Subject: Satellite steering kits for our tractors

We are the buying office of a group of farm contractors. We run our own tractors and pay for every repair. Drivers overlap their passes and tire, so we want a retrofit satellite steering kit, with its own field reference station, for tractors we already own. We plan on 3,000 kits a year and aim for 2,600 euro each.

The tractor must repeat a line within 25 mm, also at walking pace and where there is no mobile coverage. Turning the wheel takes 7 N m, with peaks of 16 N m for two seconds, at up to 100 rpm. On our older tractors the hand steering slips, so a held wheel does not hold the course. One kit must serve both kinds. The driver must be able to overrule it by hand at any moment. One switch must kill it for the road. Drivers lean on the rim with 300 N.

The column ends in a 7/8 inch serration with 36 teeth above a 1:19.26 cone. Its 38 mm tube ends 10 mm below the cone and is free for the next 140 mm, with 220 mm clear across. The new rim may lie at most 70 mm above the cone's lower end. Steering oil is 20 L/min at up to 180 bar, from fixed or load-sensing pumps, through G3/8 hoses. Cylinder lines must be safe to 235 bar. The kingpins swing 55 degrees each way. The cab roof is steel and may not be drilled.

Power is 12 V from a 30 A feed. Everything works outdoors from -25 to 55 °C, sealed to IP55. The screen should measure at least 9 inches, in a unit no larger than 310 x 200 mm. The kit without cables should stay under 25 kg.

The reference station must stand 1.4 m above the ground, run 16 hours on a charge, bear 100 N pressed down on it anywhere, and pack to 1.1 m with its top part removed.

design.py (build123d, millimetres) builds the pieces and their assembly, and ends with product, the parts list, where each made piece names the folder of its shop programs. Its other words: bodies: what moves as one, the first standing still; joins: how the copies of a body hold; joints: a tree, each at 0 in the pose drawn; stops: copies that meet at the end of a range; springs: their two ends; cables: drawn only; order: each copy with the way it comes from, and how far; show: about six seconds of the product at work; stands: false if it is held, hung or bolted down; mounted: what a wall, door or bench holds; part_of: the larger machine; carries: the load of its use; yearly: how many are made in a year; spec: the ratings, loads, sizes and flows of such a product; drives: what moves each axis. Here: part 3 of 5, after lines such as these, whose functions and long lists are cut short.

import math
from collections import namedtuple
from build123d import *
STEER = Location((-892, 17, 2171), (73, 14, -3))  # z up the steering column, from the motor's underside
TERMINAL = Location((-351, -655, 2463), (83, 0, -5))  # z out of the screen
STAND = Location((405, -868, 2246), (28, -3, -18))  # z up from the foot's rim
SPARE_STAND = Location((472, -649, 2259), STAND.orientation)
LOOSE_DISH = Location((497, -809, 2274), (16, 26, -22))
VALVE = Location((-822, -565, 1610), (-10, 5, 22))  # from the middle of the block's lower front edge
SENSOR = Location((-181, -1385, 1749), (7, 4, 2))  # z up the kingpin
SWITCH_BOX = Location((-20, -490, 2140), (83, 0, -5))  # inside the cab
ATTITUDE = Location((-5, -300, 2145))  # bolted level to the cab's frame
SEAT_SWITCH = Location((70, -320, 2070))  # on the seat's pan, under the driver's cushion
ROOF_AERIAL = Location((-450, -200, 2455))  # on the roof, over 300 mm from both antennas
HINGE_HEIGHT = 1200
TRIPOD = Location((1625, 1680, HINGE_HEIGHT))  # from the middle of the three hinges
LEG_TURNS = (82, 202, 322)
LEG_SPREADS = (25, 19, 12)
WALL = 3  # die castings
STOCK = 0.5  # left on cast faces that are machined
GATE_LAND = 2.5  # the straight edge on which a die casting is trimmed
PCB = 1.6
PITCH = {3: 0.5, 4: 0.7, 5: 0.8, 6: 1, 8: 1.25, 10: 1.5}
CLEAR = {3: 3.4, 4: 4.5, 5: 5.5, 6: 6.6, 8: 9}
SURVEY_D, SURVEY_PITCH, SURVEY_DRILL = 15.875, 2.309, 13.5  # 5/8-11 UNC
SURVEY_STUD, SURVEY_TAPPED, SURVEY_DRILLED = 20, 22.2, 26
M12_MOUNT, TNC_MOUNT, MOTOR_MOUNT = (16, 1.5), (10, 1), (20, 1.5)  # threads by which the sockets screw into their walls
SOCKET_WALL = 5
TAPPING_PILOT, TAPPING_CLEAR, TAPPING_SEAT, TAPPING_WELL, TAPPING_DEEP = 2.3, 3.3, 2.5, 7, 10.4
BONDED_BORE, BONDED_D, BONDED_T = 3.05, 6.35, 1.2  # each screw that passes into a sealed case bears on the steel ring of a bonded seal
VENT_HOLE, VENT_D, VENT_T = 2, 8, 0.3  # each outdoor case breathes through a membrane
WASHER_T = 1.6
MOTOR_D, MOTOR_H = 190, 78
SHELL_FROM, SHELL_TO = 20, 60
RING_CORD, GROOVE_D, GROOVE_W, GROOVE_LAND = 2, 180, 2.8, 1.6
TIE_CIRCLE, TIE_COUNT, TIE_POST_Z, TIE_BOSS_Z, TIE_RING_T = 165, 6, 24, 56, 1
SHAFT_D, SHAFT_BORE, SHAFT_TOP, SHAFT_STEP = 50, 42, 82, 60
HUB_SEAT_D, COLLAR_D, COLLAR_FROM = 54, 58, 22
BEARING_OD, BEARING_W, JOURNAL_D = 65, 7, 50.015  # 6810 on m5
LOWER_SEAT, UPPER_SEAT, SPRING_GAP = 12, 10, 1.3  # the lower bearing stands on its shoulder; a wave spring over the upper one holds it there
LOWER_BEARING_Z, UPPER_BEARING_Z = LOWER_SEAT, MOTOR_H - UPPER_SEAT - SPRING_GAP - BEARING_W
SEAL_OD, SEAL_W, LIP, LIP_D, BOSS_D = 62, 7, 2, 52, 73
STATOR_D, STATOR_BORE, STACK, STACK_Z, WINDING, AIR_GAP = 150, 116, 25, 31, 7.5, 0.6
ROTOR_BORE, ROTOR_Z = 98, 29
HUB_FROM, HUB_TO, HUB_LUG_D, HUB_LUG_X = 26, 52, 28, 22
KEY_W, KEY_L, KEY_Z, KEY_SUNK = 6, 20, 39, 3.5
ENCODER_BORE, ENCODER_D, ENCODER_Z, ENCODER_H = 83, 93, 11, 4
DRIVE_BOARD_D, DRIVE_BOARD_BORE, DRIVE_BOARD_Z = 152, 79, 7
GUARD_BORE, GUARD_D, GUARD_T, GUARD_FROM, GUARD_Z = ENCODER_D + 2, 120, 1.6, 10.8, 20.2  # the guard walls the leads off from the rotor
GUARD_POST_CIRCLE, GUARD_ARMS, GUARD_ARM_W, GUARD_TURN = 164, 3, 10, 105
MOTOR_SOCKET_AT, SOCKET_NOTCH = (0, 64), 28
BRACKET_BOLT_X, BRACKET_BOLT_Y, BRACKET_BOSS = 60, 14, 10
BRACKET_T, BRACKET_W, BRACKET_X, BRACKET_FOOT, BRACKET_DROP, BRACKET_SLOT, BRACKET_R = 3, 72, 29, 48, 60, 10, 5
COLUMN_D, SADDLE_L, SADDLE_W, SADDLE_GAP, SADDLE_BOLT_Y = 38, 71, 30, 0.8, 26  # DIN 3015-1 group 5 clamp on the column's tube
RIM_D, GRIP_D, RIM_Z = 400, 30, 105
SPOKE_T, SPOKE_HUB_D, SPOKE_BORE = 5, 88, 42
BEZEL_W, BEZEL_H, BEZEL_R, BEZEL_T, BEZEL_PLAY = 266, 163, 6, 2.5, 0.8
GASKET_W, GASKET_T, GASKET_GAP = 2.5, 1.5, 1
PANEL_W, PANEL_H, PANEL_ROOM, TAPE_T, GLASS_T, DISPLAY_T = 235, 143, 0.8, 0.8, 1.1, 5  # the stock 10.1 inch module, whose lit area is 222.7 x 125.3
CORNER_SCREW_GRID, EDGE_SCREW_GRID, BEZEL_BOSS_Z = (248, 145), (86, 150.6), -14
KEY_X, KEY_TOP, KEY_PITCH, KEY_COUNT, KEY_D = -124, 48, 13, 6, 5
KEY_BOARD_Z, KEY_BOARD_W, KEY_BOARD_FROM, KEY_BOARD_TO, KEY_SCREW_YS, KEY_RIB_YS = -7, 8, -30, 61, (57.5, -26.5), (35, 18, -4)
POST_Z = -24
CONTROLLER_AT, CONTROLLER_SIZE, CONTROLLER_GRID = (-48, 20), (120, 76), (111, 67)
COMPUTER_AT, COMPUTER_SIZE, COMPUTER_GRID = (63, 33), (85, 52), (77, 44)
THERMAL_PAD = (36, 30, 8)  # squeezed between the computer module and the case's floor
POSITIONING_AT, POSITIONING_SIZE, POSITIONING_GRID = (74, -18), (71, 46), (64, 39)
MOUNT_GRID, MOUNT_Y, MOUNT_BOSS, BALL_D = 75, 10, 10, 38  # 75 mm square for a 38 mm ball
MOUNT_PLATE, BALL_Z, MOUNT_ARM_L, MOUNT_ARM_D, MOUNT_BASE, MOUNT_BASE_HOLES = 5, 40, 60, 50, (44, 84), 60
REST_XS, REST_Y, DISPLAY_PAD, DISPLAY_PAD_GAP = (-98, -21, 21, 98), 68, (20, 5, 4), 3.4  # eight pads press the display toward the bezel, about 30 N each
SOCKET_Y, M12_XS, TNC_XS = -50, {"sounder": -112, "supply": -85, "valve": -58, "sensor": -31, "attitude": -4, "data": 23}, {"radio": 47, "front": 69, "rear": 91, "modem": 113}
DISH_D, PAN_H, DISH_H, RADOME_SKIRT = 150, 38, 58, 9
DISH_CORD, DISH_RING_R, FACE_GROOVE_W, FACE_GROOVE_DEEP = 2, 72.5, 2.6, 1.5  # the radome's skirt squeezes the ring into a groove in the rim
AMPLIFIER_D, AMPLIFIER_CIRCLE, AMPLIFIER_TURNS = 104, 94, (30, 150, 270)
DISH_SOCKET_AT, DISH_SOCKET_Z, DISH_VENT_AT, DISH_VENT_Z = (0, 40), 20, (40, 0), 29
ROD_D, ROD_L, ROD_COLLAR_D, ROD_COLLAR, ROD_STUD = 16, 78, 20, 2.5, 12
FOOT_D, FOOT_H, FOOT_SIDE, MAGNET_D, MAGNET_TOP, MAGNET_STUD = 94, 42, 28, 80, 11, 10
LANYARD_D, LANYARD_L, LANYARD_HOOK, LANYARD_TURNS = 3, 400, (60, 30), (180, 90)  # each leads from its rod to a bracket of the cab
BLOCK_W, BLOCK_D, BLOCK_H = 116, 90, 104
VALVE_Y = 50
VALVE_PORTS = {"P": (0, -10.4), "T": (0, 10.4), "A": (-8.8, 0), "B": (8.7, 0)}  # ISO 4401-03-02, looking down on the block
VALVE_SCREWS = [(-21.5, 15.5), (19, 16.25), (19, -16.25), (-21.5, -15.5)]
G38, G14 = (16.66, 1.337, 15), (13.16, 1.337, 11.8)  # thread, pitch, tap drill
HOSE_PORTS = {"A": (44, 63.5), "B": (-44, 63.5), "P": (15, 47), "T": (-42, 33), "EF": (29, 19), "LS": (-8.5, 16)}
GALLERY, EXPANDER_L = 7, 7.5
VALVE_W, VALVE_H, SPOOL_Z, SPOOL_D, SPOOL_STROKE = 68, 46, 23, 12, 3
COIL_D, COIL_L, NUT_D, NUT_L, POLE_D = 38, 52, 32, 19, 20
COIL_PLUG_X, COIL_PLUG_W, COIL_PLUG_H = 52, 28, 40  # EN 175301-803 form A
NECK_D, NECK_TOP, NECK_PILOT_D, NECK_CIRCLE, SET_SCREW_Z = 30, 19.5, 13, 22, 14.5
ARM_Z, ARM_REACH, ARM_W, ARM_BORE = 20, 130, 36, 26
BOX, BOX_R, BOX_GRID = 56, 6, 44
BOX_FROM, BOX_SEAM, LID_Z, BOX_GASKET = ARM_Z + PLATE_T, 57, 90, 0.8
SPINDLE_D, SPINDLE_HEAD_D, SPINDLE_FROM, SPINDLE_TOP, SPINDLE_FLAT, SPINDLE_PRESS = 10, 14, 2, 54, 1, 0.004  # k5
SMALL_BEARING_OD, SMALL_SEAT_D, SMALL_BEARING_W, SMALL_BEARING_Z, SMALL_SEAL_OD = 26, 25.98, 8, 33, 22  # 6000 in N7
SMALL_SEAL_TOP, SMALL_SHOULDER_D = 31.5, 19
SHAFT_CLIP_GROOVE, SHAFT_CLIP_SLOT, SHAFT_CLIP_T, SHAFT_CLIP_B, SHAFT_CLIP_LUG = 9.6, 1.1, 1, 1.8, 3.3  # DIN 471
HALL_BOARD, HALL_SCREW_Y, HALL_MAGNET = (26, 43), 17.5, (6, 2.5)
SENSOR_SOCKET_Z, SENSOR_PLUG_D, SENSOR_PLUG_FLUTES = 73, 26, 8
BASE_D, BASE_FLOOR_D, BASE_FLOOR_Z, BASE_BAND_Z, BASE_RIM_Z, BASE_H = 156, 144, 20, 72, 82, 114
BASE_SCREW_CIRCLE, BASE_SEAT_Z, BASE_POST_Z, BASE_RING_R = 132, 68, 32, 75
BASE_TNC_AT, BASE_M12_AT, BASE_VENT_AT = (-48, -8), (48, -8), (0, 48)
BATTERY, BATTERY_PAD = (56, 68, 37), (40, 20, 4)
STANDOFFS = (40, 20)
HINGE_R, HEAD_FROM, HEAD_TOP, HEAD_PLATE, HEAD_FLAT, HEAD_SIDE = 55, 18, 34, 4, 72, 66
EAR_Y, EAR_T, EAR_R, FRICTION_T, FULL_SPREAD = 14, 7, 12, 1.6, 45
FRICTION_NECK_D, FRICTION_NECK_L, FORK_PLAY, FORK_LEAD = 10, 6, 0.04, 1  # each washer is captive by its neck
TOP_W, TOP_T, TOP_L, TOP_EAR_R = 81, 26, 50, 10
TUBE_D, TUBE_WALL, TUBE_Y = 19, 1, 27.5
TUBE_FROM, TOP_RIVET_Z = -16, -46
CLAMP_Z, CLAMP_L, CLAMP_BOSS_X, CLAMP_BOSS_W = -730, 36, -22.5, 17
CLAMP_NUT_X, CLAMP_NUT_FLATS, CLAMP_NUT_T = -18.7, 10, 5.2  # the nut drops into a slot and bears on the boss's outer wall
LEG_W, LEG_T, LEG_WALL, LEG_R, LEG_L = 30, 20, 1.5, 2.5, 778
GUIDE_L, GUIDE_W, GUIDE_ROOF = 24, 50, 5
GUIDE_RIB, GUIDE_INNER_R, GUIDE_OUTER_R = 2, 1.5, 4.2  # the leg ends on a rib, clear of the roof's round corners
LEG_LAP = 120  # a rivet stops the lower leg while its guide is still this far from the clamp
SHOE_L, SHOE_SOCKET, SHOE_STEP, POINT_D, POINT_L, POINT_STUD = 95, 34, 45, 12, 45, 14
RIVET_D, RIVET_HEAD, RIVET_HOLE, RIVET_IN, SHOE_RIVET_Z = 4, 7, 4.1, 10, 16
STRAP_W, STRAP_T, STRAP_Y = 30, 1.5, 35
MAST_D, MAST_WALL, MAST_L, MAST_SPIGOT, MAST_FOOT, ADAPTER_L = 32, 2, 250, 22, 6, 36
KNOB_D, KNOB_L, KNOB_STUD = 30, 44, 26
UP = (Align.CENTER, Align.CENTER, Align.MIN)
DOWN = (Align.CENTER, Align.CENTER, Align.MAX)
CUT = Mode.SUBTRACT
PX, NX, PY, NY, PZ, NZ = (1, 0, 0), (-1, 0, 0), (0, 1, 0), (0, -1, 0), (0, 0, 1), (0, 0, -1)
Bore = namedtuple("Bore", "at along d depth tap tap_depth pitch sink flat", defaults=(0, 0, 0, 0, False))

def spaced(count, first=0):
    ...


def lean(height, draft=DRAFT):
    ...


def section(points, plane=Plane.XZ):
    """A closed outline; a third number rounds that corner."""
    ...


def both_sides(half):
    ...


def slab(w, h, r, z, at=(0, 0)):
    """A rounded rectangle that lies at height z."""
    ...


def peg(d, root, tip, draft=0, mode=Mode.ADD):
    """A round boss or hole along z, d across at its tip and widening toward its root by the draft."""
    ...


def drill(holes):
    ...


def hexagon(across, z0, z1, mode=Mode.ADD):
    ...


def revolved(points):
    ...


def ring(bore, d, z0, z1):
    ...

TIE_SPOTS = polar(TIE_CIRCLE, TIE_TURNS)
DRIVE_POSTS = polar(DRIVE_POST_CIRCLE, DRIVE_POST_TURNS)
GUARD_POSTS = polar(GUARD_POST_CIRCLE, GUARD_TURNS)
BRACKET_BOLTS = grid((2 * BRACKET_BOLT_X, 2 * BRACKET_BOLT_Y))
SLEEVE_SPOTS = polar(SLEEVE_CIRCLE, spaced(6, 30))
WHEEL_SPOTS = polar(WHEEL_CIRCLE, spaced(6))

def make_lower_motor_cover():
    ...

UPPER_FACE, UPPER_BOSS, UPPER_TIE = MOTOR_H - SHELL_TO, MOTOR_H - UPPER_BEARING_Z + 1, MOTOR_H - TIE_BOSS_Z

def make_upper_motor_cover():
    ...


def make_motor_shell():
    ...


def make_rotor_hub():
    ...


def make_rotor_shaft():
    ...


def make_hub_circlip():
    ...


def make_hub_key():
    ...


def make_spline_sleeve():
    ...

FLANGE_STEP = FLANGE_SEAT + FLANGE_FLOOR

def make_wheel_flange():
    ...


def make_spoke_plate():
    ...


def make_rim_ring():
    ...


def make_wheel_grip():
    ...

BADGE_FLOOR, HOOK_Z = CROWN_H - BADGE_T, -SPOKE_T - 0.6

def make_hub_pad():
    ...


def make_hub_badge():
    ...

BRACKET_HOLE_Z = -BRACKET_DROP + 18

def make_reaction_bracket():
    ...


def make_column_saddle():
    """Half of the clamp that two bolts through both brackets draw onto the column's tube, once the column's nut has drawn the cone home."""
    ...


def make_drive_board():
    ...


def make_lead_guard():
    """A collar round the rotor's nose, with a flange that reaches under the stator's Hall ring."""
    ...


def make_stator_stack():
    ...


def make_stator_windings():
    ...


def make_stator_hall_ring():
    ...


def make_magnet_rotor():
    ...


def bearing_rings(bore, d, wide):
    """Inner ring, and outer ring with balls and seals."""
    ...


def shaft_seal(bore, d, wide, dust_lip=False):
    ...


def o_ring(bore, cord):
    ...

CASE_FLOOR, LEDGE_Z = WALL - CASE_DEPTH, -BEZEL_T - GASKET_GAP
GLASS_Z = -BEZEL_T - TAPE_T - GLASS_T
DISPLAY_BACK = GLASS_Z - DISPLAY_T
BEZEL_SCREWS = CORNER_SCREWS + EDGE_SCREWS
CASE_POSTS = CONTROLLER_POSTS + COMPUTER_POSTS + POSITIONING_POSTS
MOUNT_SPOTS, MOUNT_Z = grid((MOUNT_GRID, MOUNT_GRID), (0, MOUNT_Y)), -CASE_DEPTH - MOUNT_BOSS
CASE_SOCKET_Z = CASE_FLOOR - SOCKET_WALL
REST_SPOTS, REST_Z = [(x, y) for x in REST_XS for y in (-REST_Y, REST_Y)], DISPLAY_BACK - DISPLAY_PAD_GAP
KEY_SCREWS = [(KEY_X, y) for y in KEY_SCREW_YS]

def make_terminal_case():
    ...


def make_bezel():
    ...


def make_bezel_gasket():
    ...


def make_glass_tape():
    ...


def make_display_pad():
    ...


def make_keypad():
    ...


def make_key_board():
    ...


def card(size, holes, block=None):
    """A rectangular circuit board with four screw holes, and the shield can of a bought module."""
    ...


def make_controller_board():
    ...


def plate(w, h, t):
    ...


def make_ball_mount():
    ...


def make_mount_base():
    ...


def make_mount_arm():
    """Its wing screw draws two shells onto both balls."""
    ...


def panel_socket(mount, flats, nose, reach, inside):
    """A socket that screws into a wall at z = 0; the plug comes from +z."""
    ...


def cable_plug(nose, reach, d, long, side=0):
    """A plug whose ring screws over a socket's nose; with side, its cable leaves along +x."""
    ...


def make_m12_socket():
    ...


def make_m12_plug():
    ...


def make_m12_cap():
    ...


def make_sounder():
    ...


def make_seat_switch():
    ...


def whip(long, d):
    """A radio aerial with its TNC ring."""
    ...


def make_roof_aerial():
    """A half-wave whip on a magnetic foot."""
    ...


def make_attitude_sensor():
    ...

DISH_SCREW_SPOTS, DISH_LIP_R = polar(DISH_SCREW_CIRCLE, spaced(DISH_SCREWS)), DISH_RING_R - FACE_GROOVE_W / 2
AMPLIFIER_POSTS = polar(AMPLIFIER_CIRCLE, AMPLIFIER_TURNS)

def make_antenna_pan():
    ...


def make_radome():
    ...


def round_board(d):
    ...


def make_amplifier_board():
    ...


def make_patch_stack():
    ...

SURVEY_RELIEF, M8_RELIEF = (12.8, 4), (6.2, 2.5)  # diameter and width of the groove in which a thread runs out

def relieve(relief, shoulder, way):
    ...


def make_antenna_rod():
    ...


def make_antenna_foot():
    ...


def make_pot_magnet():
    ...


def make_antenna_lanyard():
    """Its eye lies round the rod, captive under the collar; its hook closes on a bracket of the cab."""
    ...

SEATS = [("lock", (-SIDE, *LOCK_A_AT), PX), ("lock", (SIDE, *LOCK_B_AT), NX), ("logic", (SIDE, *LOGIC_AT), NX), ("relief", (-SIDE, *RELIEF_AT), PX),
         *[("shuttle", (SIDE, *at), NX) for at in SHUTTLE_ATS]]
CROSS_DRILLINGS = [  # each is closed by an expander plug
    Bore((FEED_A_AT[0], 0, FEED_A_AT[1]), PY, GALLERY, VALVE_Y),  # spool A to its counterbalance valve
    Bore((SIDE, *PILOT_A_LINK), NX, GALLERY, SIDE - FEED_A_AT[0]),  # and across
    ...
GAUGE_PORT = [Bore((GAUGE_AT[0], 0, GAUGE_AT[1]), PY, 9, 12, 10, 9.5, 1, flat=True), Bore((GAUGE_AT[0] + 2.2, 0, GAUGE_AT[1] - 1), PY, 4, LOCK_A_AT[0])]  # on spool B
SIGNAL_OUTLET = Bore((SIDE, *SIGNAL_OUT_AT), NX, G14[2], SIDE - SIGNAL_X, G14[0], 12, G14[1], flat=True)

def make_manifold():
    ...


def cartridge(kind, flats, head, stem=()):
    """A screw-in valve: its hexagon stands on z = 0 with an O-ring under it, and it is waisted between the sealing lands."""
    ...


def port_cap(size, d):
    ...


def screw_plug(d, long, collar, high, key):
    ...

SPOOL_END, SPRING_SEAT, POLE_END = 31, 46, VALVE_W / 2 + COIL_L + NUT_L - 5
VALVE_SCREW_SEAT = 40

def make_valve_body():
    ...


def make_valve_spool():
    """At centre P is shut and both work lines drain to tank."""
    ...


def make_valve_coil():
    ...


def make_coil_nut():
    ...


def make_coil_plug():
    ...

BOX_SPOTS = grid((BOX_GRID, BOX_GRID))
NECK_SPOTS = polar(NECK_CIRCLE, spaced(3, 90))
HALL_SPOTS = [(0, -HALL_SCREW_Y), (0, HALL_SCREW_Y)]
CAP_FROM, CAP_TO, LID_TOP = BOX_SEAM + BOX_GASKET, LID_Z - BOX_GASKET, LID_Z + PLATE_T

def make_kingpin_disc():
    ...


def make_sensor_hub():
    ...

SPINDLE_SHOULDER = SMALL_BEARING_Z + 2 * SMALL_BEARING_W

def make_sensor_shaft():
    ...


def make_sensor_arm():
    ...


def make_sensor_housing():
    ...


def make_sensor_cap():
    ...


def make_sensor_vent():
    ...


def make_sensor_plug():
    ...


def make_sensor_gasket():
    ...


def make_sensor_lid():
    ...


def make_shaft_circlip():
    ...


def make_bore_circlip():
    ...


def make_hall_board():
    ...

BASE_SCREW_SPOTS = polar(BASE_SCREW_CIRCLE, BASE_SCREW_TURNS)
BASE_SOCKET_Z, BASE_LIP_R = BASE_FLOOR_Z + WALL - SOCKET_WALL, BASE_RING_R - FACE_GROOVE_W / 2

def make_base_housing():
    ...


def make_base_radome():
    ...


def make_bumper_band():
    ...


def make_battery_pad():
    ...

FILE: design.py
def make_base_board():
    return round_board(AMPLIFIER_D + 6)


def standoff(long):
    with BuildPart() as pillar:
        hexagon(5.5, 0, long)
        peg(3, -6, 0)
        peg(3, long - 7, long, mode=CUT)
    return pillar.part


# ---------------------------------------------------------------- tripod and mast

EAR_OUT = EAR_Y + EAR_T
TOP_EAR_Y, TOP_FROM = EAR_OUT + FRICTION_T + FORK_PLAY, -EAR_R - 0.05
HEAD_HOLES = [Bore(tuple((Rot(0, 0, a) * Pos(HINGE_R, side * EAR_OUT, 0)).position), tuple((Rot(0, 0, a) * Pos(0, -side, 0)).position), FRICTION_NECK_D, EAR_T, flat=True)
              for a in spaced(3) for side in (-1, 1)]


def head_outline(inset, z):
    corners = [(Rot(0, 0, a) * Pos(HEAD_FLAT - inset, side * (HEAD_SIDE / 2 - inset * 0.58))).position for a in spaced(3) for side in (-1, 1)]
    return section([(p.X, p.Y, 12 - inset) for p in corners], Plane.XY.offset(z))


def head_casting():
    """Each ear has two flats, on which the leg's top stops when it is folded and when it is fully spread."""
    under = HEAD_TOP - HEAD_PLATE
    corner = EAR_R * math.tan(math.radians(FULL_SPREAD / 2))
    with BuildPart() as blade:
        extrude(slab(2 * EAR_R + 4, EAR_T + 2.4, 1, under + 1), amount=-under - 1 - EAR_R, taper=1)
        extrude(section([(-20, under + 1), (-20, -EAR_R), (corner, -EAR_R, EAR_R), (corner + 15, 15 - EAR_R), (20, under + 1)]), amount=10, both=True, mode=Mode.INTERSECT)
    with BuildPart() as casting:
        extrude(head_outline(0, HEAD_FROM), amount=GATE_LAND)
        extrude(head_outline(0, HEAD_FROM + GATE_LAND), amount=HEAD_TOP - HEAD_FROM - GATE_LAND, taper=3)
        fillet(casting.edges().group_by(Axis.Z)[-1], 2.5)
        extrude(head_outline(WALL, HEAD_FROM), amount=under - HEAD_FROM, taper=3, mode=CUT)
        with Locations(*[Rot(0, 0, a) * Pos(HINGE_R, side * (EAR_Y + EAR_T / 2)) for a in spaced(3) for side in (-1, 1)]):
            add(blade.part)
        peg(KNOB_D + 4, under + 1, under - 1.5, 10)
        peg(SURVEY_D + 0.6, under - 1.5, HEAD_TOP, 3, CUT)
    return casting.part


def make_tripod_head():
    with BuildPart() as head:
        add(head_casting())
        with Locations(*[Rot(0, 0, a) * Pos(HINGE_R, side * y, EAR_R) for a in spaced(3) for side in (-1, 1) for y in (EAR_Y - 2, EAR_OUT + 2)]):
            Box(34, 4, 3 * EAR_R, align=DOWN, mode=CUT)
        drill(HEAD_HOLES)
    return head.part


TUBE_SPOTS = [(0, -TUBE_Y), (0, TUBE_Y)]
TOP_TO = TOP_FROM - TOP_L
TUBE_SEAT_D = TUBE_D + 0.1
TOP_HOLES = [*[Bore((0, side * (TOP_EAR_Y + EAR_T), 0), (0, -side, 0), 8.2, EAR_T, flat=True) for side in (-1, 1)],
             *[Bore((TOP_T / 2, y, TOP_RIVET_Z), NX, RIVET_HOLE, TOP_T, flat=True) for _, y in TUBE_SPOTS]]


def leg_top_casting():
    with BuildPart() as ear:
        extrude(slab(2 * TOP_EAR_R + 1, EAR_T + 1.6, 1, TOP_FROM), amount=TOP_EAR_R - TOP_FROM, taper=1)
        extrude(section([(-15, TOP_FROM), (15, TOP_FROM), (TOP_EAR_R, 0), (TOP_EAR_R - 0.5, TOP_EAR_R, 8), (0.5 - TOP_EAR_R, TOP_EAR_R, 8), (-TOP_EAR_R, 0)]), amount=10, both=True, mode=Mode.INTERSECT)
    with BuildPart() as casting:
        extrude(slab(TOP_T + 1.1, TOP_W + 1.1, 9.5, TOP_FROM), amount=-TOP_L, taper=1)
        extrude(slab(TOP_T - 2 * WALL - 0.5, 30, 3, TOP_TO), amount=TUBE_FROM - TOP_TO, taper=1.4, mode=CUT)
        with Locations(*TUBE_SPOTS):
            peg(TUBE_D - 3, TOP_TO, TUBE_FROM - STOCK, 1.4, CUT)
        with Locations(*[(0, side * (TOP_EAR_Y + EAR_T / 2)) for side in (-1, 1)]):
            add(ear.part)
    return casting.part


def make_leg_top():
    with BuildPart() as top:
        add(leg_top_casting())
        with Locations(*[(0, side * y, TOP_FROM) for side in (-1, 1) for y in (TOP_EAR_Y - 2, TOP_EAR_Y + EAR_T + 2)]):
            Box(30, 4, 30, align=UP, mode=CUT)
        mouth = [(TOP_EAR_Y, TOP_EAR_R - FORK_LEAD), (TOP_EAR_Y + 2 * FORK_LEAD, TOP_EAR_R + FORK_LEAD)]
        extrude(section([*mouth, *[(-y, z) for y, z in mouth[::-1]]], Plane.YZ), amount=TOP_T, both=True, mode=CUT)
        with Locations(*TUBE_SPOTS):
            peg(TUBE_SEAT_D, TOP_TO, TUBE_FROM, mode=CUT)
        drill(TOP_HOLES)
    return top.part


TUBE_TO = CLAMP_Z - CLAMP_L / 2
TUBE_HOLES = [Bore((TUBE_D / 2, 0, z), NX, RIVET_HOLE, TUBE_D, flat=True) for z in (TOP_RIVET_Z, CLAMP_Z)]


def make_upper_tube():
    with BuildPart() as tube:
        add(ring(TUBE_D - 2 * TUBE_WALL, TUBE_D, TUBE_TO, TUBE_FROM))
        drill(TUBE_HOLES)
    return tube.part


CLAMP_RIB = [(-8, 22), (CLAMP_BOSS_X + 0.5, 7), (CLAMP_BOSS_X + 0.5, -7), (-8, -22)]  # carries the screw's thrust to the sleeve's corners
CLAMP_VEE = (LEG_T + LEG_W) / 2 - (2 - math.sqrt(2)) * LEG_R + 0.02  # apex of the vee that the lower leg's two far corners lie in
CLAMP_HOLES = [*[Bore((TOP_T / 2, y, 0), NX, RIVET_HOLE, TOP_T, flat=True) for _, y in TUBE_SPOTS], Bore((CLAMP_BOSS_X, 0, 0), PX, CLEAR[6], -CLAMP_BOSS_X - LEG_T / 2, flat=True)]


def leg_sleeves(z, high):
    """A sleeve round the lower leg, and one round each tube."""
    extrude(slab(TOP_T, LEG_W + 6.4, 4, z), amount=high, taper=0.6)
    with Locations(*TUBE_SPOTS):
        peg(TUBE_D + 5.6, z, z + high, 0.6)


def nut_slot():
    """Open at the top; its floor is a vee that sets the nut on the screw's axis."""
    wide, thick, corner = CLAMP_NUT_FLATS + 0.2, CLAMP_NUT_T + 0.2, (CLAMP_NUT_FLATS + 0.2) / math.sqrt(3)
    with BuildPart() as slot:
        extrude(slab(thick, wide, 0.2, -corner, (CLAMP_NUT_X + thick / 2, 0)), amount=corner + CLAMP_BOSS_W / 2, taper=-0.5)
        extrude(section([(0, -corner), (wide, 0), (wide, CLAMP_L), (-wide, CLAMP_L), (-wide, 0)], Plane.YZ), amount=CLAMP_BOSS_X, both=True, mode=Mode.INTERSECT)
    return slot.part

def clamp_moulding():
    with BuildPart() as moulding:
        for way in (-1, 1):
            leg_sleeves(0, way * CLAMP_L / 2)
            extrude(section(CLAMP_RIB, Plane.XY), amount=2.5, dir=(0, 0, way), taper=2)
            extrude(slab(-CLAMP_BOSS_X, CLAMP_BOSS_W, 2, 0, (CLAMP_BOSS_X / 2, 0)), amount=way * CLAMP_BOSS_W / 2, taper=1)
        with Locations(*[Plane((0, y, 0), z_dir=NX) for _, y in TUBE_SPOTS]):  # seats of the rivets' heads
            peg(8, -TOP_T / 2, TOP_T / 2)
        add(nut_slot(), mode=CUT)
        with BuildPart(mode=CUT):  # the screw bears between the leg's two seats: a vee at the clamp's narrow lower mouth, and the guide on the tubes above
            extrude(slab(LEG_T + 1.1, LEG_W + 1.1, 1.5, CLAMP_L / 2), amount=-CLAMP_L, taper=0.6)
            vee = section([(CLAMP_VEE, 0), (-LEG_T, CLAMP_VEE + LEG_T), (-LEG_T, -CLAMP_VEE - LEG_T)], Plane.XY.offset(-CLAMP_L / 2))
            extrude(vee, amount=CLAMP_L, taper=-0.6, mode=Mode.INTERSECT)
        for way in (-1, 1):
            with Locations(*TUBE_SPOTS):
                peg(TUBE_SEAT_D, way * CLAMP_L / 2, 0, 0.6, CUT)
    return moulding.part


def make_leg_clamp():
    with BuildPart() as clamp:
        add(clamp_moulding())
        drill(CLAMP_HOLES)
    return clamp.part


def make_clamp_screw():
    with BuildPart() as screw:
        peg(6, -16, 0)
        peg(12, 0, 10, 3)
        extrude(section([(-6, 3), (6, 3), (17, 10, 3), (17, 22, 5), (0, 15, 6), (-17, 22, 5), (-17, 10, 3)]), amount=2.5, both=True)
    return screw.part


LEG_HOLES = [Bore((LEG_T / 2, 0, z), NX, RIVET_HOLE, LEG_T, flat=True) for z in (SHOE_RIVET_Z, LEG_L - RIVET_IN)]
STOP_Z = LEG_L + GUIDE_ROOF - GUIDE_L - LEG_LAP + RIVET_HEAD / 2
STOP_HOLE = Bore((LEG_T / 2, 0, STOP_Z), NX, RIVET_HOLE, LEG_T, flat=True)


def leg_outline():
    """A box with a web behind the clamp screw's tip."""
    with BuildSketch() as outline:
        RectangleRounded(LEG_T, LEG_W, LEG_R)
        with GridLocations(0, (LEG_W - LEG_WALL) / 2, 1, 2):
            RectangleRounded(LEG_T - 2 * LEG_WALL, (LEG_W - 3 * LEG_WALL) / 2, LEG_R - LEG_WALL, mode=CUT)
    return outline.sketch


def make_lower_leg():
    with BuildPart() as leg:
        extrude(leg_outline(), amount=LEG_L)
        drill([*LEG_HOLES, STOP_HOLE])
    return leg.part


GUIDE_HOLE = Bore((TOP_T / 2, 0, -RIVET_IN), NX, RIVET_HOLE, TOP_T, flat=True)


def guide_moulding():
    foot, eaves = GUIDE_ROOF - GUIDE_L, TOP_T / 2 - lean(GUIDE_L, 0.6)
    gable = [(TOP_T / 2, foot), (eaves, GUIDE_ROOF, GUIDE_OUTER_R)]
    rib = [(GUIDE_RIB / 2 - lean(GUIDE_RIB), 0), (GUIDE_RIB / 2, GUIDE_RIB, 0.8), (2 * GUIDE_RIB, GUIDE_RIB), (2 * GUIDE_RIB, GUIDE_ROOF)]
    with BuildPart() as moulding:
        leg_sleeves(foot, GUIDE_L)
        extrude(slab(TOP_T - 5, GUIDE_W - 2, 1, foot), amount=GUIDE_L, taper=0.6)
        extrude(slab(2 * TOP_T, GUIDE_W, 1, foot), amount=GUIDE_L, taper=0.6, mode=Mode.INTERSECT)
        extrude(section(both_sides(gable)), amount=GUIDE_W, both=True, mode=Mode.INTERSECT)
        with BuildPart(mode=CUT) as room:
            extrude(slab(LEG_T + 0.5, LEG_W + 0.5, 2, foot), amount=GUIDE_RIB - foot, taper=0.6)
            fillet(room.edges().group_by(Axis.Z)[-1], GUIDE_INNER_R)
            extrude(section(both_sides(rib), Plane.YZ), amount=LEG_T, both=True, mode=CUT)
        with Locations(*TUBE_SPOTS):
            peg(TUBE_D + 0.4, GUIDE_ROOF, foot, 0.6, CUT)
    return moulding.part


def make_leg_guide():
    with BuildPart() as guide:
        add(guide_moulding())
        drill([GUIDE_HOLE])
    return guide.part


SHOE_END = SHOE_SOCKET - SHOE_L
SHOE_HOLES = [Bore((TOP_T / 2, 0, SHOE_RIVET_Z), NX, RIVET_HOLE, TOP_T, flat=True), Bore((0, 0, SHOE_END), PZ, 6.8, 24, 8, POINT_STUD + 2, PITCH[8], flat=True)]


def shoe_casting():
    with BuildPart() as casting:
        loft([slab(TOP_T + 0.5, LEG_W + 7.2, 5, SHOE_SOCKET), slab(TOP_T - 0.7, LEG_W + 6, 5, -4), slab(15, 15, 6, SHOE_END)], ruled=True)
        extrude(slab(SHOE_STEP, 24, 5, SHOE_SOCKET, (SHOE_STEP / 2, 0)), amount=-4, taper=3)  # the step that a boot presses
        with BuildPart():
            for y in (-7.5, 7.5):
                extrude(slab(SHOE_STEP - 6, 4, 1, SHOE_SOCKET - 3, (SHOE_STEP / 2 - 3, y)), amount=-26, taper=1.5)
            extrude(section([(0, SHOE_SOCKET), (SHOE_STEP - 3, SHOE_SOCKET), (10, SHOE_SOCKET - 29), (0, SHOE_SOCKET - 29)]), amount=12, both=True, mode=Mode.INTERSECT)
        extrude(slab(LEG_T + 1.6, LEG_W + 1.6, 2.5, SHOE_SOCKET), amount=-SHOE_SOCKET, taper=1.2, mode=CUT)
        loft([slab(LEG_T - 3, LEG_W - 3, 2.5, 0), slab(10, 13, 3, SHOE_END + 21)], mode=CUT)
        peg(5, SHOE_END, SHOE_END + 17, 2, CUT)
    return casting.part


def make_leg_shoe():
    with BuildPart() as shoe:
        add(shoe_casting())
        drill(SHOE_HOLES)
    return shoe.part


POINT_TIP = [(1, -POINT_L), (POINT_D / 2, -14), (POINT_D / 2, 0)]
POINT_SHANK = [(3, POINT_STUD), (4, POINT_STUD - 1), (4, 0), (POINT_D / 2, 0)]


def make_leg_point():
    with BuildPart() as point:
        revolve(section([(0, -POINT_L), *POINT_TIP, *POINT_SHANK[-2::-1], (0, POINT_STUD)]), Axis.Z)
        relieve(M8_RELIEF, 0, 1)
    return point.part


STRAP_X = TOP_T / 2 + 0.1


def make_carrying_strap():
    path = [(STRAP_X, TOP_RIVET_Z + 8), (STRAP_X, TOP_RIVET_Z - 24), (24, -200), (30, -420), (22, -600), (STRAP_X, CLAMP_Z + 30), (STRAP_X, CLAMP_Z - 30), (20, -850), (14, -960)]
    with BuildPart() as strap:
        extrude(section([*path, *[(x + STRAP_T, z) for x, z in path[::-1]]]), amount=STRAP_W / 2, both=True)
        extrude(section([(STRAP_X + 1, -752), (52, -775, 8), (54, -900, 8), (18, -915), (18, -913), (52.5, -899, 7), (50.5, -776, 7), (STRAP_X + 1, -754)]), amount=12, both=True)  # the spare loop
        with Locations((53, 0, -880)):
            Box(7, STRAP_W - 2, 24)  # buckle
        drill([Bore((0, TUBE_Y - STRAP_Y, z), PX, RIVET_HOLE, 20, flat=True) for z in (TOP_RIVET_Z, CLAMP_Z)])
    return strap.part


MAST_SPIGOT_R = MAST_D / 2 - MAST_WALL - 0.06
MAST_PLUG_OUTSIDE = [(MAST_SPIGOT_R - 1, MAST_FOOT + MAST_SPIGOT), (MAST_SPIGOT_R, MAST_FOOT + MAST_SPIGOT - 1), (MAST_SPIGOT_R, MAST_FOOT), (MAST_D / 2, MAST_FOOT), (MAST_D / 2, 0)]
ADAPTER_TOP = [(SURVEY_D / 2 - 1.6, ADAPTER_L + SURVEY_STUD), (SURVEY_D / 2, ADAPTER_L + SURVEY_STUD - 1.6), (SURVEY_D / 2, ADAPTER_L), (MAST_D / 2 - 3, ADAPTER_L), (MAST_D / 2, ADAPTER_L - 6), (MAST_D / 2, 0)]
ADAPTER_SPIGOT = [(MAST_SPIGOT_R - 1, -MAST_SPIGOT), (MAST_SPIGOT_R, 1 - MAST_SPIGOT), (MAST_SPIGOT_R, 0), (MAST_D / 2, 0)]
KNOB_TOP = [(SURVEY_D / 2 - 1.6, KNOB_STUD), (SURVEY_D / 2, KNOB_STUD - 1.6), (SURVEY_D / 2, 0), (KNOB_D / 2 - 1, 0), (KNOB_D / 2, -1), (KNOB_D / 2, -KNOB_L)]


def make_mast_tube():
    return ring(MAST_D - 2 * MAST_WALL, MAST_D, 0, MAST_L)


def make_mast_plug():
    return revolved([(SURVEY_D / 2, MAST_FOOT + MAST_SPIGOT), *MAST_PLUG_OUTSIDE, (SURVEY_D / 2, 0)])


def make_mast_adapter():
    with BuildPart() as adapter:
        revolve(section([(0, -MAST_SPIGOT), *ADAPTER_SPIGOT[:-1], *ADAPTER_TOP[::-1], (0, ADAPTER_L + SURVEY_STUD)]), Axis.Z)
        relieve(SURVEY_RELIEF, ADAPTER_L, 1)
    return adapter.part


def make_centre_screw():
    with BuildPart() as screw:
        revolve(section([(0, KNOB_STUD), *KNOB_TOP, (0, -KNOB_L)]), Axis.Z)
        relieve(SURVEY_RELIEF, 0, 1)
    return screw.part


# ---------------------------------------------------------------- harness and standard parts

SWITCH_BOX_SIZE, SWITCH_GLANDS = (76, 50, 36), {"battery": (0, -1), "motor": (-1, 0), "terminal": (0, 1)}


def make_switch_box():
    w, h, deep = SWITCH_BOX_SIZE
    with BuildPart() as box:
        extrude(slab(w, h, 6, 0), amount=-deep)
        extrude(slab(22, 34, 2, 0, (-16, 0)), amount=3)
        extrude(section([(-13, 3), (13, 3), (13, 9), (0, 5), (-13, 5)], Plane.YZ.offset(-16)), amount=8, both=True)
        with Locations((18, -11), (18, 11)):
            peg(16, 0, 9, 3)  # fuse caps
        for i, j in SWITCH_GLANDS.values():
            with Locations(Plane((i * w / 2, j * h / 2, -deep / 2), z_dir=(i, j, 0))):
                peg(15, 0, 12, 4)
    return box.part


def make_battery_lug():
    with BuildPart() as lug:
        peg(15, 0, 1)
        peg(8.4, 0, 1, mode=CUT)
        with Locations(Plane((6, 0, 3), z_dir=PX)):
            peg(6, 0, 15)
    return lug.part


FUSE_HOLDER_L = 56


def make_fuse_holder():
    with BuildPart() as holder:
        extrude(slab(FUSE_HOLDER_L - 22, 36, 3, -4, (0, -11)), amount=14)
        with Locations(Plane((0, 0, 3), z_dir=PX)):
            peg(9, -FUSE_HOLDER_L / 2, FUSE_HOLDER_L / 2)
        extrude(slab(14, 20, 5, -4, (0, -33)), amount=3)
        with Locations((0, -36)):
            peg(CLEAR[5], -4, 0, mode=CUT)
    return holder.part


def screw(kind, d, long):
    """Origin under the head (countersunk: on its top), shank toward -z."""
    wide, high, key = {"cap": (1.5 * d + 1, d, d - 1), "button": (1.9 * d, 0.55 * d, 0.62 * d), "pan": (1.87 * d, 0.8 * d, 0.6 * d),
                       "countersunk": (2.24 * d, 0, 0.62 * d), "set": (d, 0, d / 2), "hexagon": (13, 5.3, 0)}[kind]
    with BuildPart() as part:
        revolve(section([(0, 0), (0, -long), (0.38 * d, -long), (d / 2, 0.12 * d - long), (d / 2, 0)]), Axis.Z)
        if kind == "hexagon":
            hexagon(wide, 0, high)
        elif kind == "countersunk":
            revolve(section([(0, 0), (0, -wide / 2), (wide / 2, 0)]), Axis.Z)
        elif high:
            revolve(section([(0, 0), (wide / 2, 0), (wide / 2, high, 0.1 * d if kind == "cap" else 0.85 * high), (0, high)]), Axis.Z)
        if key:
            hexagon(key, high - (0.45 if kind in ("button", "countersunk") else 0.55) * d, high, CUT)
    return part.part


def nut(d, flats, high, collar=0):
    """With a collar, it is a lock nut."""
    with BuildPart() as part:
        hexagon(flats, 0, high)
        if collar:
            peg(flats - 2, high, high + collar, 12)
        peg(d, 0, high + collar, mode=CUT)
    return part.part


def make_friction_washer():
    return revolved([(4.1, -FRICTION_NECK_L), (FRICTION_NECK_D / 2, -FRICTION_NECK_L), (FRICTION_NECK_D / 2, 0), (8, 0), (8, FRICTION_T), (4.1, FRICTION_T)])


def rivet(grip):
    r, head = RIVET_D / 2, RIVET_HEAD / 2
    return revolved([(0, 2.4), (head, 2.4, 2.3), (head, 0), (r, 0), (r, -grip), (head, -grip), (head, -grip - 2.4, 2.3), (0, -grip - 2.4)])


def rod(d, long):
    return revolved([(0, 0), (d / 2, 0), (d / 2, long), (0, long)])


# ---------------------------------------------------------------- places

OVER = Rot(0, 180, 0)
TO_X, TO_LEFT, TO_BACK, TO_FRONT = Rot(0, 90, 0), Rot(0, -90, 0), Rot(-90, 0, 0), Rot(90, 0, 0)  # each lays a piece's z that way
UPPER_COVER = STEER * Pos(0, 0, MOTOR_H) * OVER
COVERS = [STEER, UPPER_COVER]
BEARINGS = [STEER * Pos(0, 0, z) for z in (LOWER_BEARING_Z, UPPER_BEARING_Z)]
STATOR, WHEEL = STEER * Pos(0, 0, STACK_Z), STEER * Pos(0, 0, RIM_Z)
PAD = WHEEL * Pos(0, 0, SPOKE_T / 2)
MOTOR_SOCKET = STEER * Pos(*MOTOR_SOCKET_AT, WALL - SOCKET_WALL) * OVER

STANDS = [STAND, SPARE_STAND]
DISHES = [STAND * Pos(0, 0, FOOT_H + ROD_L), LOOSE_DISH]
MAST = TRIPOD * Pos(0, 0, HEAD_TOP)
RECEIVER = MAST * Pos(0, 0, MAST_FOOT + MAST_L + ADAPTER_L) * Rot(0, 0, -22)
BASE_BOARD_Z = BASE_POST_Z + STANDOFFS[0]
GROUND_PLANES = [*[dish * Pos(0, 0, PAN_H + PCB) for dish in DISHES], RECEIVER * Pos(0, 0, BASE_BOARD_Z + STANDOFFS[1] + 2 * PCB)]
SENSOR_SOCKET = SENSOR * Pos(BOX / 2, 0, SENSOR_SOCKET_Z) * TO_X * Rot(0, 0, 90)
PORTS = {name: TERMINAL * Pos(x, SOCKET_Y, CASE_SOCKET_Z) * OVER for name, x in (M12_XS | TNC_XS).items()}
COAX_PLUGS = {name: PORTS[name] * Rot(0, 0, 115) for name in ("radio", "front", "rear")}
DISH_SOCKETS = [dish * Pos(*DISH_SOCKET_AT, DISH_SOCKET_Z) * OVER * Rot(0, 0, 90) for dish in DISHES]
CHARGING_SOCKET, WHIP_SOCKET = (RECEIVER * Pos(*at, BASE_SOCKET_Z) * OVER for at in (BASE_M12_AT, BASE_TNC_AT))
VENTS = [*[dish * Pos(*DISH_VENT_AT, DISH_VENT_Z) for dish in DISHES], RECEIVER * Pos(*BASE_VENT_AT, BASE_FLOOR_Z + WALL)]
MOUNT = TERMINAL * Pos(0, MOUNT_Y, MOUNT_Z) * OVER
SADDLE = STEER * Pos(0, 0, BRACKET_HOLE_Z - BRACKET_BOSS)
SADDLE_HEADS, SADDLE_NUTS = ([SADDLE * Pos(0, y) * turn * Pos(0, 0, BRACKET_X + BRACKET_T) for y in (-SADDLE_BOLT_Y, SADDLE_BOLT_Y)] for turn in (TO_X, TO_LEFT))
CASE_SEATS = [*[TERMINAL * Pos(x, y, BEZEL_BOSS_Z - TAPPING_SEAT) * OVER for x, y in BEZEL_SCREWS],
              *[dish * Pos(x, y, PAN_H - TAPPING_SEAT) * OVER for dish in DISHES for x, y in DISH_SCREW_SPOTS], *[RECEIVER * Pos(x, y, BASE_SEAT_Z) * OVER for x, y in BASE_SCREW_SPOTS]]

VALVE_FACE = VALVE * Pos(0, VALVE_Y, BLOCK_H)
SPOOL = VALVE_FACE * Pos(0, 0, SPOOL_Z) * TO_X
SOLENOIDS = [VALVE_FACE * Rot(0, 0, a) * Pos(0, 0, SPOOL_Z) * TO_X * Rot(0, 0, 90) for a in (180, 0)]
COIL_PLUGS = [VALVE_FACE * Rot(0, 0, a) * Pos(COIL_PLUG_X, 0, SPOOL_Z + COIL_D / 2 + 2) for a in (180, 0)]

LEGS = [TRIPOD * Rot(0, 0, turn) * Pos(HINGE_R, 0, 0) * Rot(0, -spread, 0) for turn, spread in zip(LEG_TURNS, LEG_SPREADS)]
LEG_ENDS = [POINT_L - SHOE_END - (HINGE_HEIGHT - math.sin(math.radians(a))) / math.cos(math.radians(a)) for a in LEG_SPREADS]  # each point just reaches the ground
LOWER_LEGS = [leg * Pos(0, 0, z) for leg, z in zip(LEGS, LEG_ENDS)]
HINGE_SIDES = [leg * turn for leg in LEGS for turn in (TO_FRONT, TO_BACK)]
LUGS = [SWITCH_BOX * Pos(x, -250, -20) * Rot(0, 0, 90) for x in (60, 25)]  # on the tractor's battery
FUSE_HOLDER = LUGS[0] * Pos(75, 0)


def entering(frame, at, along):
    """The place of a plug or screw that goes into a hole."""
    return frame * Plane(at, z_dir=-Vector(along)).location


def point(frame, p=(0, 0, 0)):
    return [round(v, 3) for v in (frame * Pos(*p)).position]


def way(frame, d=PZ):
    return [round(v, 6) for v in (frame * Pos(*d)).position - frame.position]


if __name__ == "__main__":
    inner_6810, outer_6810 = bearing_rings(SHAFT_D, BEARING_OD, BEARING_W)
    inner_6000, outer_6000 = bearing_rings(SPINDLE_D, SMALL_BEARING_OD, SMALL_BEARING_W)
    motor_seal, cover_ring, bracket = shaft_seal(SHAFT_D, SEAL_OD, SEAL_W), o_ring(GROOVE_D, RING_CORD), make_reaction_bracket()
    tie_screw, flange_screw, wheel_screw, bracket_screw = screw("cap", 5, 65), screw("cap", 5, 20), screw("countersunk", 5, 14), screw("cap", 6, 12)
    board_screw, case_screw, key_screw, mount_screw = screw("pan", 3, 6), screw("pan", 2.9, 13), screw("pan", 2.2, 6.5), screw("cap", 5, 12)
    valve_screw, lid_screw, arm_screw, disc_screw = screw("cap", 5, 50), screw("countersunk", 4, 45), screw("button", 4, 12), screw("countersunk", 3, 10)
    bracket_washer, hinge_bolt, lock_nut, friction_washer = ring(6.4, 12, 0, WASHER_T), screw("hexagon", 8, 25), nut(8, 13, 6.8, 2.4), make_friction_washer()
    saddle, saddle_bolt, saddle_nut, display_pad, vent = make_column_saddle(), screw("cap", 6, 80), nut(6, 10, 5.2, 1.8), make_display_pad(), rod(VENT_D, VENT_T)
    m12_socket, tnc_socket = make_m12_socket(), panel_socket(TNC_MOUNT, 14, 11, 12, 6)
    tnc_plug = cable_plug(11, 12, 15, 23, 14)
    pan, radome, amplifier, patches, dish_ring = make_antenna_pan(), make_radome(), make_amplifier_board(), make_patch_stack(), o_ring(2 * DISH_RING_R - DISH_CORD, DISH_CORD)
    antenna_rod, foot, magnet, lanyard = make_antenna_rod(), make_antenna_foot(), make_pot_magnet(), make_antenna_lanyard()
    lock, shuttle = cartridge("lock", 22, 7), cartridge("shuttle", 19, 8, [(16, 8, 15)])
    logic, relief = cartridge("logic", 22, 5, [(12, 5, 28), (8, 28, 33)]), cartridge("relief", 24, 16, [(19, 16, 46), (14, 46, 52), (9, 52, 66)])
    expander, hose_cap, coil, coil_nut, coil_plug = rod(GALLERY, EXPANDER_L), port_cap(G38, 23), make_valve_coil(), make_coil_nut(), make_coil_plug()
    port_ring, spool_spring, sensor_gasket, lug = o_ring(7.5, 1.5), ring(8.4, 11, SPOOL_END, SPRING_SEAT), make_sensor_gasket(), make_battery_lug()
    leg_top, tube, clamp, clamp_screw, clamp_nut = make_leg_top(), make_upper_tube(), make_leg_clamp(), make_clamp_screw(), nut(6, CLAMP_NUT_FLATS, CLAMP_NUT_T)
    lower_leg, guide, shoe, leg_point = make_lower_leg(), make_leg_guide(), make_leg_shoe(), make_leg_point()
    leg_rivet, strap_rivet, stop_rivet = rivet(TOP_T), rivet(TOP_T + 1.6), rivet(LEG_T)
    long_standoff, short_standoff, tie_ring, bonded_seal = standoff(STANDOFFS[0]), standoff(STANDOFFS[1]), ring(5.2, 9, 0, TIE_RING_T), ring(BONDED_BORE, BONDED_D, 0, BONDED_T)
    assembly = Compound(children=[
        STEER * make_lower_motor_cover(),  # Lower motor cover-1
        STEER * make_motor_shell(),  # Motor shell-1
        UPPER_COVER * make_upper_motor_cover(),  # Upper motor cover-1
        *[cover * Pos(0, 0, LIP) * motor_seal for cover in COVERS],  # Motor shaft seal
        *[cover * Pos(0, 0, face + GROOVE_LAND + GROOVE_W / 2) * cover_ring for cover, face in zip(COVERS, (SHELL_FROM, UPPER_FACE))],  # Cover O-ring
        UPPER_COVER * ring(60.4, 64.6, UPPER_SEAT, UPPER_SEAT + SPRING_GAP),  # Bearing wave spring-1
        *[place * outer_6810 for place in BEARINGS],  # Motor bearing outer ring
        *[place * inner_6810 for place in BEARINGS],  # Motor bearing inner ring
        STATOR * make_stator_stack(),  # Stator stack-1
        STATOR * make_stator_windings(),  # Stator windings-1
        STATOR * make_stator_hall_ring(),  # Stator Hall ring-1
        STEER * Pos(0, 0, ROTOR_Z) * make_magnet_rotor(),  # Magnet rotor-1
        STEER * make_rotor_hub(),  # Rotor hub-1
        STEER * make_rotor_shaft(),  # Rotor shaft-1
        STEER * Pos(HUB_SEAT_D / 2 - KEY_SUNK, 0, KEY_Z) * TO_X * make_hub_key(),  # Hub key-1
        STEER * Pos(0, 0, HUB_TO) * make_hub_circlip(),  # Hub circlip-1
        STEER * Pos(0, 0, ENCODER_Z) * ring(ENCODER_BORE, ENCODER_D, 0, ENCODER_H),  # Encoder ring-1
        STEER * Pos(0, 0, DRIVE_BOARD_Z) * make_drive_board(),  # Drive board-1
        *[STEER * Pos(x, y, DRIVE_BOARD_Z + PCB) * board_screw for x, y in DRIVE_POSTS],  # Board screw, thread lock
        STEER * Rot(0, 0, GUARD_TURN) * make_lead_guard(),  # Lead guard-1
        *[STEER * Pos(x, y, GUARD_Z + GUARD_T) * board_screw for x, y in GUARD_POSTS],  # Guard screw, thread lock
        MOTOR_SOCKET * panel_socket(MOTOR_MOUNT, 24, 18, 14, 7),  # Motor socket-1
        MOTOR_SOCKET * cable_plug(18, 14, 25, 50),  # Motor plug-1
        *[STEER * Pos(x, y, 0) * OVER * tie_ring for x, y in TIE_SPOTS],  # Tie sealing ring
        *[STEER * Pos(x, y, -TIE_RING_T) * OVER * tie_screw for x, y in TIE_SPOTS],  # Motor tie screw
        *[STEER * Rot(0, 0, a) * Pos(0, 0, -BRACKET_BOSS) * bracket for a in (180, 0)],  # Reaction bracket
        *[STEER * Pos(x, y, -BRACKET_BOSS - BRACKET_T) * OVER * bracket_washer for x, y in BRACKET_BOLTS],  # Bracket washer
        *[seat * bracket_washer for seat in SADDLE_HEADS + SADDLE_NUTS],  # Bracket washer
        *[SADDLE * Rot(0, 0, a) * saddle for a in (180, 0)],  # Column saddle
        *[seat * Pos(0, 0, WASHER_T) * saddle_bolt for seat in SADDLE_HEADS],  # Saddle bolt
        *[seat * Pos(0, 0, WASHER_T) * saddle_nut for seat in SADDLE_NUTS],  # Saddle nut
        *[STEER * Pos(x, y, -BRACKET_BOSS - BRACKET_T - WASHER_T) * OVER * bracket_screw for x, y in BRACKET_BOLTS],  # Bracket screw, thread lock
        STEER * Pos(0, 0, SHAFT_TOP) * make_spline_sleeve(),  # Spline sleeve-1
        STEER * make_wheel_flange(),  # Wheel flange-1
        *[STEER * Pos(x, y, FLANGE_STEP) * flange_screw for x, y in SLEEVE_SPOTS],  # Flange screw, thread lock
        WHEEL * make_spoke_plate(),  # Spoke plate-1
        WHEEL * make_rim_ring(),  # Rim ring-1
        WHEEL * make_wheel_grip(),  # Wheel grip-1
        *[PAD * Pos(x, y) * wheel_screw for x, y in WHEEL_SPOTS],  # Wheel screw, thread lock
        PAD * make_hub_pad(),  # Hub pad-1
        PAD * Pos(0, 0, BADGE_FLOOR) * make_hub_badge(),  # Hub badge-1

        TERMINAL * make_terminal_case(),  # Terminal case-1
        TERMINAL * make_bezel(),  # Bezel-1
        TERMINAL * Pos(0, 0, LEDGE_Z - (GASKET_T - GASKET_GAP) / 2) * make_bezel_gasket(),  # Bezel gasket-1
        TERMINAL * Pos(0, 0, -BEZEL_T - TAPE_T) * make_glass_tape(),  # Glass tape-1
        TERMINAL * Pos(0, 0, GLASS_Z) * plate(PANEL_W, PANEL_H, GLASS_T),  # Touch glass-1
        TERMINAL * Pos(0, 0, DISPLAY_BACK) * plate(PANEL_W, PANEL_H, DISPLAY_T),  # Display-1
        *[TERMINAL * Pos(x, y, REST_Z + (DISPLAY_PAD_GAP - DISPLAY_PAD[2]) / 2) * display_pad for x, y in REST_SPOTS],  # Display pad
        TERMINAL * make_keypad(),  # Keypad-1
        TERMINAL * Pos(KEY_X, 0, KEY_BOARD_Z - PCB) * make_key_board(),  # Key board-1
        *[TERMINAL * Pos(x, y, KEY_BOARD_Z - PCB) * OVER * key_screw for x, y in KEY_SCREWS],  # Key board screw
        TERMINAL * Pos(*CONTROLLER_AT, POST_Z) * make_controller_board(),  # Controller board-1
        TERMINAL * Pos(*COMPUTER_AT, POST_Z) * card(COMPUTER_SIZE, COMPUTER_GRID, (62, 38, 5)),  # Computer module-1
        TERMINAL * Pos(*COMPUTER_AT, (CASE_FLOOR + POST_Z - THERMAL_PAD[2]) / 2) * plate(*THERMAL_PAD),  # Thermal pad-1
        TERMINAL * Pos(*POSITIONING_AT, POST_Z) * card(POSITIONING_SIZE, POSITIONING_GRID, (48, 34, 4)),  # Positioning module-1
        *[TERMINAL * Pos(x, y, POST_Z + PCB) * board_screw for x, y in CASE_POSTS],  # Board screw, thread lock
        MOUNT * make_ball_mount(),  # Ball mount-1
        MOUNT * Pos(0, 0, BALL_Z) * make_mount_arm(),  # Mount arm-1
        MOUNT * Pos(0, 0, 2 * BALL_Z + MOUNT_ARM_L) * OVER * make_mount_base(),  # Mount base-1
        *[TERMINAL * Pos(x, y, MOUNT_Z - MOUNT_PLATE) * OVER * mount_screw for x, y in MOUNT_SPOTS],  # Mount screw, thread lock
        *[place * m12_socket for place in (PORTS["sensor"], SENSOR_SOCKET, CHARGING_SOCKET)],  # M12 socket
        PORTS["sensor"] * make_m12_plug(),  # M12 plug-1
        PORTS["supply"] * make_m12_socket(),  # Supply socket-1
        PORTS["supply"] * make_m12_plug(),  # Supply plug-1
        PORTS["valve"] * make_m12_socket(),  # Coil lead socket-1
        PORTS["valve"] * make_m12_plug(),  # Coil lead plug-1
        PORTS["attitude"] * make_m12_socket(),  # Attitude socket-1
        PORTS["attitude"] * make_m12_plug(),  # Attitude plug-1
        PORTS["sounder"] * make_sounder(),  # Sounder-1
        PORTS["data"] * make_m12_socket(),  # Data socket-1
        PORTS["data"] * make_m12_cap(),  # Data cap-1
        *[place * tnc_socket for place in (*[PORTS[name] for name in TNC_XS], *DISH_SOCKETS, WHIP_SOCKET)],  # TNC socket
        *[place * tnc_plug for place in (*COAX_PLUGS.values(), *DISH_SOCKETS)],  # TNC plug

        PORTS["modem"] * whip(75, 11),  # Modem aerial-1
        ROOF_AERIAL * make_roof_aerial(),  # Terminal aerial-1
        ATTITUDE * make_attitude_sensor(),  # Attitude sensor-1
        SEAT_SWITCH * make_seat_switch(),  # Seat switch-1

        *[dish * pan for dish in DISHES],  # Antenna pan
        *[dish * Pos(0, 0, PAN_H) * radome for dish in DISHES],  # Radome
        *[dish * Pos(0, 0, PAN_H - FACE_GROOVE_DEEP / 2) * dish_ring for dish in DISHES],  # Radome O-ring
        *[place * vent for place in VENTS],  # Vent membrane
        *[ground * OVER * amplifier for ground in GROUND_PLANES],  # Amplifier board
        *[ground * patches for ground in GROUND_PLANES],  # Patch stack
        *[ground * Pos(x, y) * board_screw for ground in GROUND_PLANES for x, y in AMPLIFIER_POSTS],  # Board screw, thread lock
        *[stand * Pos(0, 0, FOOT_H) * antenna_rod for stand in STANDS],  # Antenna rod
        *[stand * foot for stand in STANDS],  # Antenna foot
        *[stand * magnet for stand in STANDS],  # Pot magnet
        *[stand * Rot(0, 0, a) * lanyard for stand, a in zip(STANDS, LANYARD_TURNS)],  # Antenna lanyard

        VALVE * make_manifold(),  # Manifold-1
        *[entering(VALVE, h.at, h.along) * OVER * expander for h in CROSS_DRILLINGS],  # Expander plug
        *[entering(VALVE, *seat[1:]) * lock for seat in SEATS[:2]],  # Counterbalance valve
        entering(VALVE, *SEATS[2][1:]) * logic,  # Logic valve-1
        entering(VALVE, *SEATS[3][1:]) * relief,  # Relief valve-1
        *[entering(VALVE, *seat[1:]) * shuttle for seat in SEATS[4:]],  # Shuttle valve
        entering(VALVE, *GAUGE_PORT[0][:2]) * screw_plug(10, 8, 14, 3, 5),  # Gauge plug-1
        entering(VALVE, *SIGNAL_OUTLET[:2]) * screw_plug(G14[0], 10, 19, 4, 6),  # Signal outlet plug-1
        *[VALVE * Pos(x, 0, z) * TO_FRONT * hose_cap for name, (x, z) in HOSE_PORTS.items() if name != "LS"],  # Hose port cap
        VALVE * Pos(HOSE_PORTS["LS"][0], 0, HOSE_PORTS["LS"][1]) * TO_FRONT * port_cap(G14, 18),  # Signal port cap-1
        VALVE_FACE * make_valve_body(),  # Valve body-1
        VALVE_FACE * Pos(0, 0, VALVE_H) * plate(59, 20, 4),  # Valve plate-1
        *[VALVE_FACE * Pos(x, y, 0.55) * port_ring for x, y in VALVE_PORTS.values()],  # Port O-ring
        SPOOL * make_valve_spool(),  # Valve spool-1
        *[side * spool_spring for side in SOLENOIDS],  # Centring spring
        *[side * Pos(0, 0, VALVE_W / 2) * coil for side in SOLENOIDS],  # Valve coil
        *[side * Pos(0, 0, VALVE_W / 2 + COIL_L) * coil_nut for side in SOLENOIDS],  # Coil nut
        COIL_PLUGS[0] * coil_plug,  # Black coil plug-1
        COIL_PLUGS[1] * coil_plug,  # Grey coil plug-1
        *[VALVE_FACE * Pos(x, y, VALVE_SCREW_SEAT) * valve_screw for x, y in VALVE_SCREWS],  # Valve screw

        SENSOR * make_sensor_housing(),  # Sensor housing-1
        SENSOR * Pos(0, 0, CAP_FROM) * make_sensor_cap(),  # Sensor cap-1
        SENSOR * Pos(0, 0, LID_Z) * make_sensor_lid(),  # Sensor lid-1
        *[SENSOR * Pos(0, 0, z - 0.1) * sensor_gasket for z in (BOX_SEAM, CAP_TO)],  # Sensor gasket
        *[SENSOR * Pos(x, y, LID_TOP) * lid_screw for x, y in BOX_SPOTS],  # Lid screw, thread lock
        SENSOR * Pos(0, 0, SMALL_SEAL_TOP - SEAL_W) * shaft_seal(SPINDLE_D, SMALL_SEAL_OD, SEAL_W, True),  # Sensor shaft seal-1
        *[SENSOR * Pos(0, 0, SMALL_BEARING_Z + k * SMALL_BEARING_W) * outer_6000 for k in range(2)],  # Sensor bearing outer ring
        *[SENSOR * Pos(0, 0, SMALL_BEARING_Z + k * SMALL_BEARING_W) * inner_6000 for k in range(2)],  # Sensor bearing inner ring
        SENSOR * make_sensor_shaft(),  # Sensor shaft-1
        SENSOR * Pos(0, 0, SMALL_BEARING_Z - SHAFT_CLIP_T) * make_shaft_circlip(),  # Shaft circlip-1
        SENSOR * Pos(0, 0, SPINDLE_SHOULDER) * make_bore_circlip(),  # Bore circlip-1
        SENSOR * Pos(0, 0, SPINDLE_TOP - HALL_MAGNET[1]) * rod(*HALL_MAGNET),  # Sensor magnet-1
        SENSOR * Pos(0, 0, BOX_SEAM + PCB) * OVER * make_hall_board(),  # Hall board-1
        *[SENSOR * Pos(x, y, BOX_SEAM + PCB) * board_screw for x, y in HALL_SPOTS],  # Board screw, thread lock
        SENSOR * Pos(0, 0, ARM_Z) * make_sensor_arm(),  # Sensor arm-1
        *[SENSOR * Pos(x, y, ARM_Z) * OVER * arm_screw for x, y in BOX_SPOTS],  # Arm screw, thread lock
        SENSOR * make_sensor_hub(),  # Sensor hub-1
        SENSOR * Pos(0, SPINDLE_FLAT - SPINDLE_D / 2 - 10, SET_SCREW_Z) * TO_FRONT * screw("set", 5, 10),  # Hub set screw, thread lock-1
        SENSOR * make_kingpin_disc(),  # Kingpin disc-1
        *[SENSOR * Pos(x, y) * OVER * disc_screw for x, y in NECK_SPOTS],  # Disc screw, thread lock
        SENSOR_SOCKET * make_sensor_plug(),  # Sensor plug-1
        SENSOR * Pos(0, BOX / 2, SENSOR_SOCKET_Z) * TO_BACK * make_sensor_vent(),  # Sensor vent-1

        RECEIVER * make_base_housing(),  # Base housing-1
        RECEIVER * Pos(0, 0, BASE_RIM_Z) * make_base_radome(),  # Base radome-1
        RECEIVER * Pos(0, 0, BASE_RIM_Z - FACE_GROOVE_DEEP / 2) * o_ring(2 * BASE_RING_R - DISH_CORD, DISH_CORD),  # Base O-ring-1
        RECEIVER * Pos(0, 0, BASE_BAND_Z) * make_bumper_band(),  # Bumper band-1
        RECEIVER * Pos(0, 0, BASE_POST_Z) * plate(*BATTERY),  # Battery pack-1
        RECEIVER * Pos(0, 0, (BASE_POST_Z + BATTERY[2] + BASE_BOARD_Z - BATTERY_PAD[2]) / 2) * make_battery_pad(),  # Battery pad-1
        RECEIVER * Pos(0, 0, BASE_BOARD_Z) * make_base_board(),  # Base board-1
        *[RECEIVER * Pos(x, y, BASE_POST_Z) * long_standoff for x, y in AMPLIFIER_POSTS],  # Long standoff
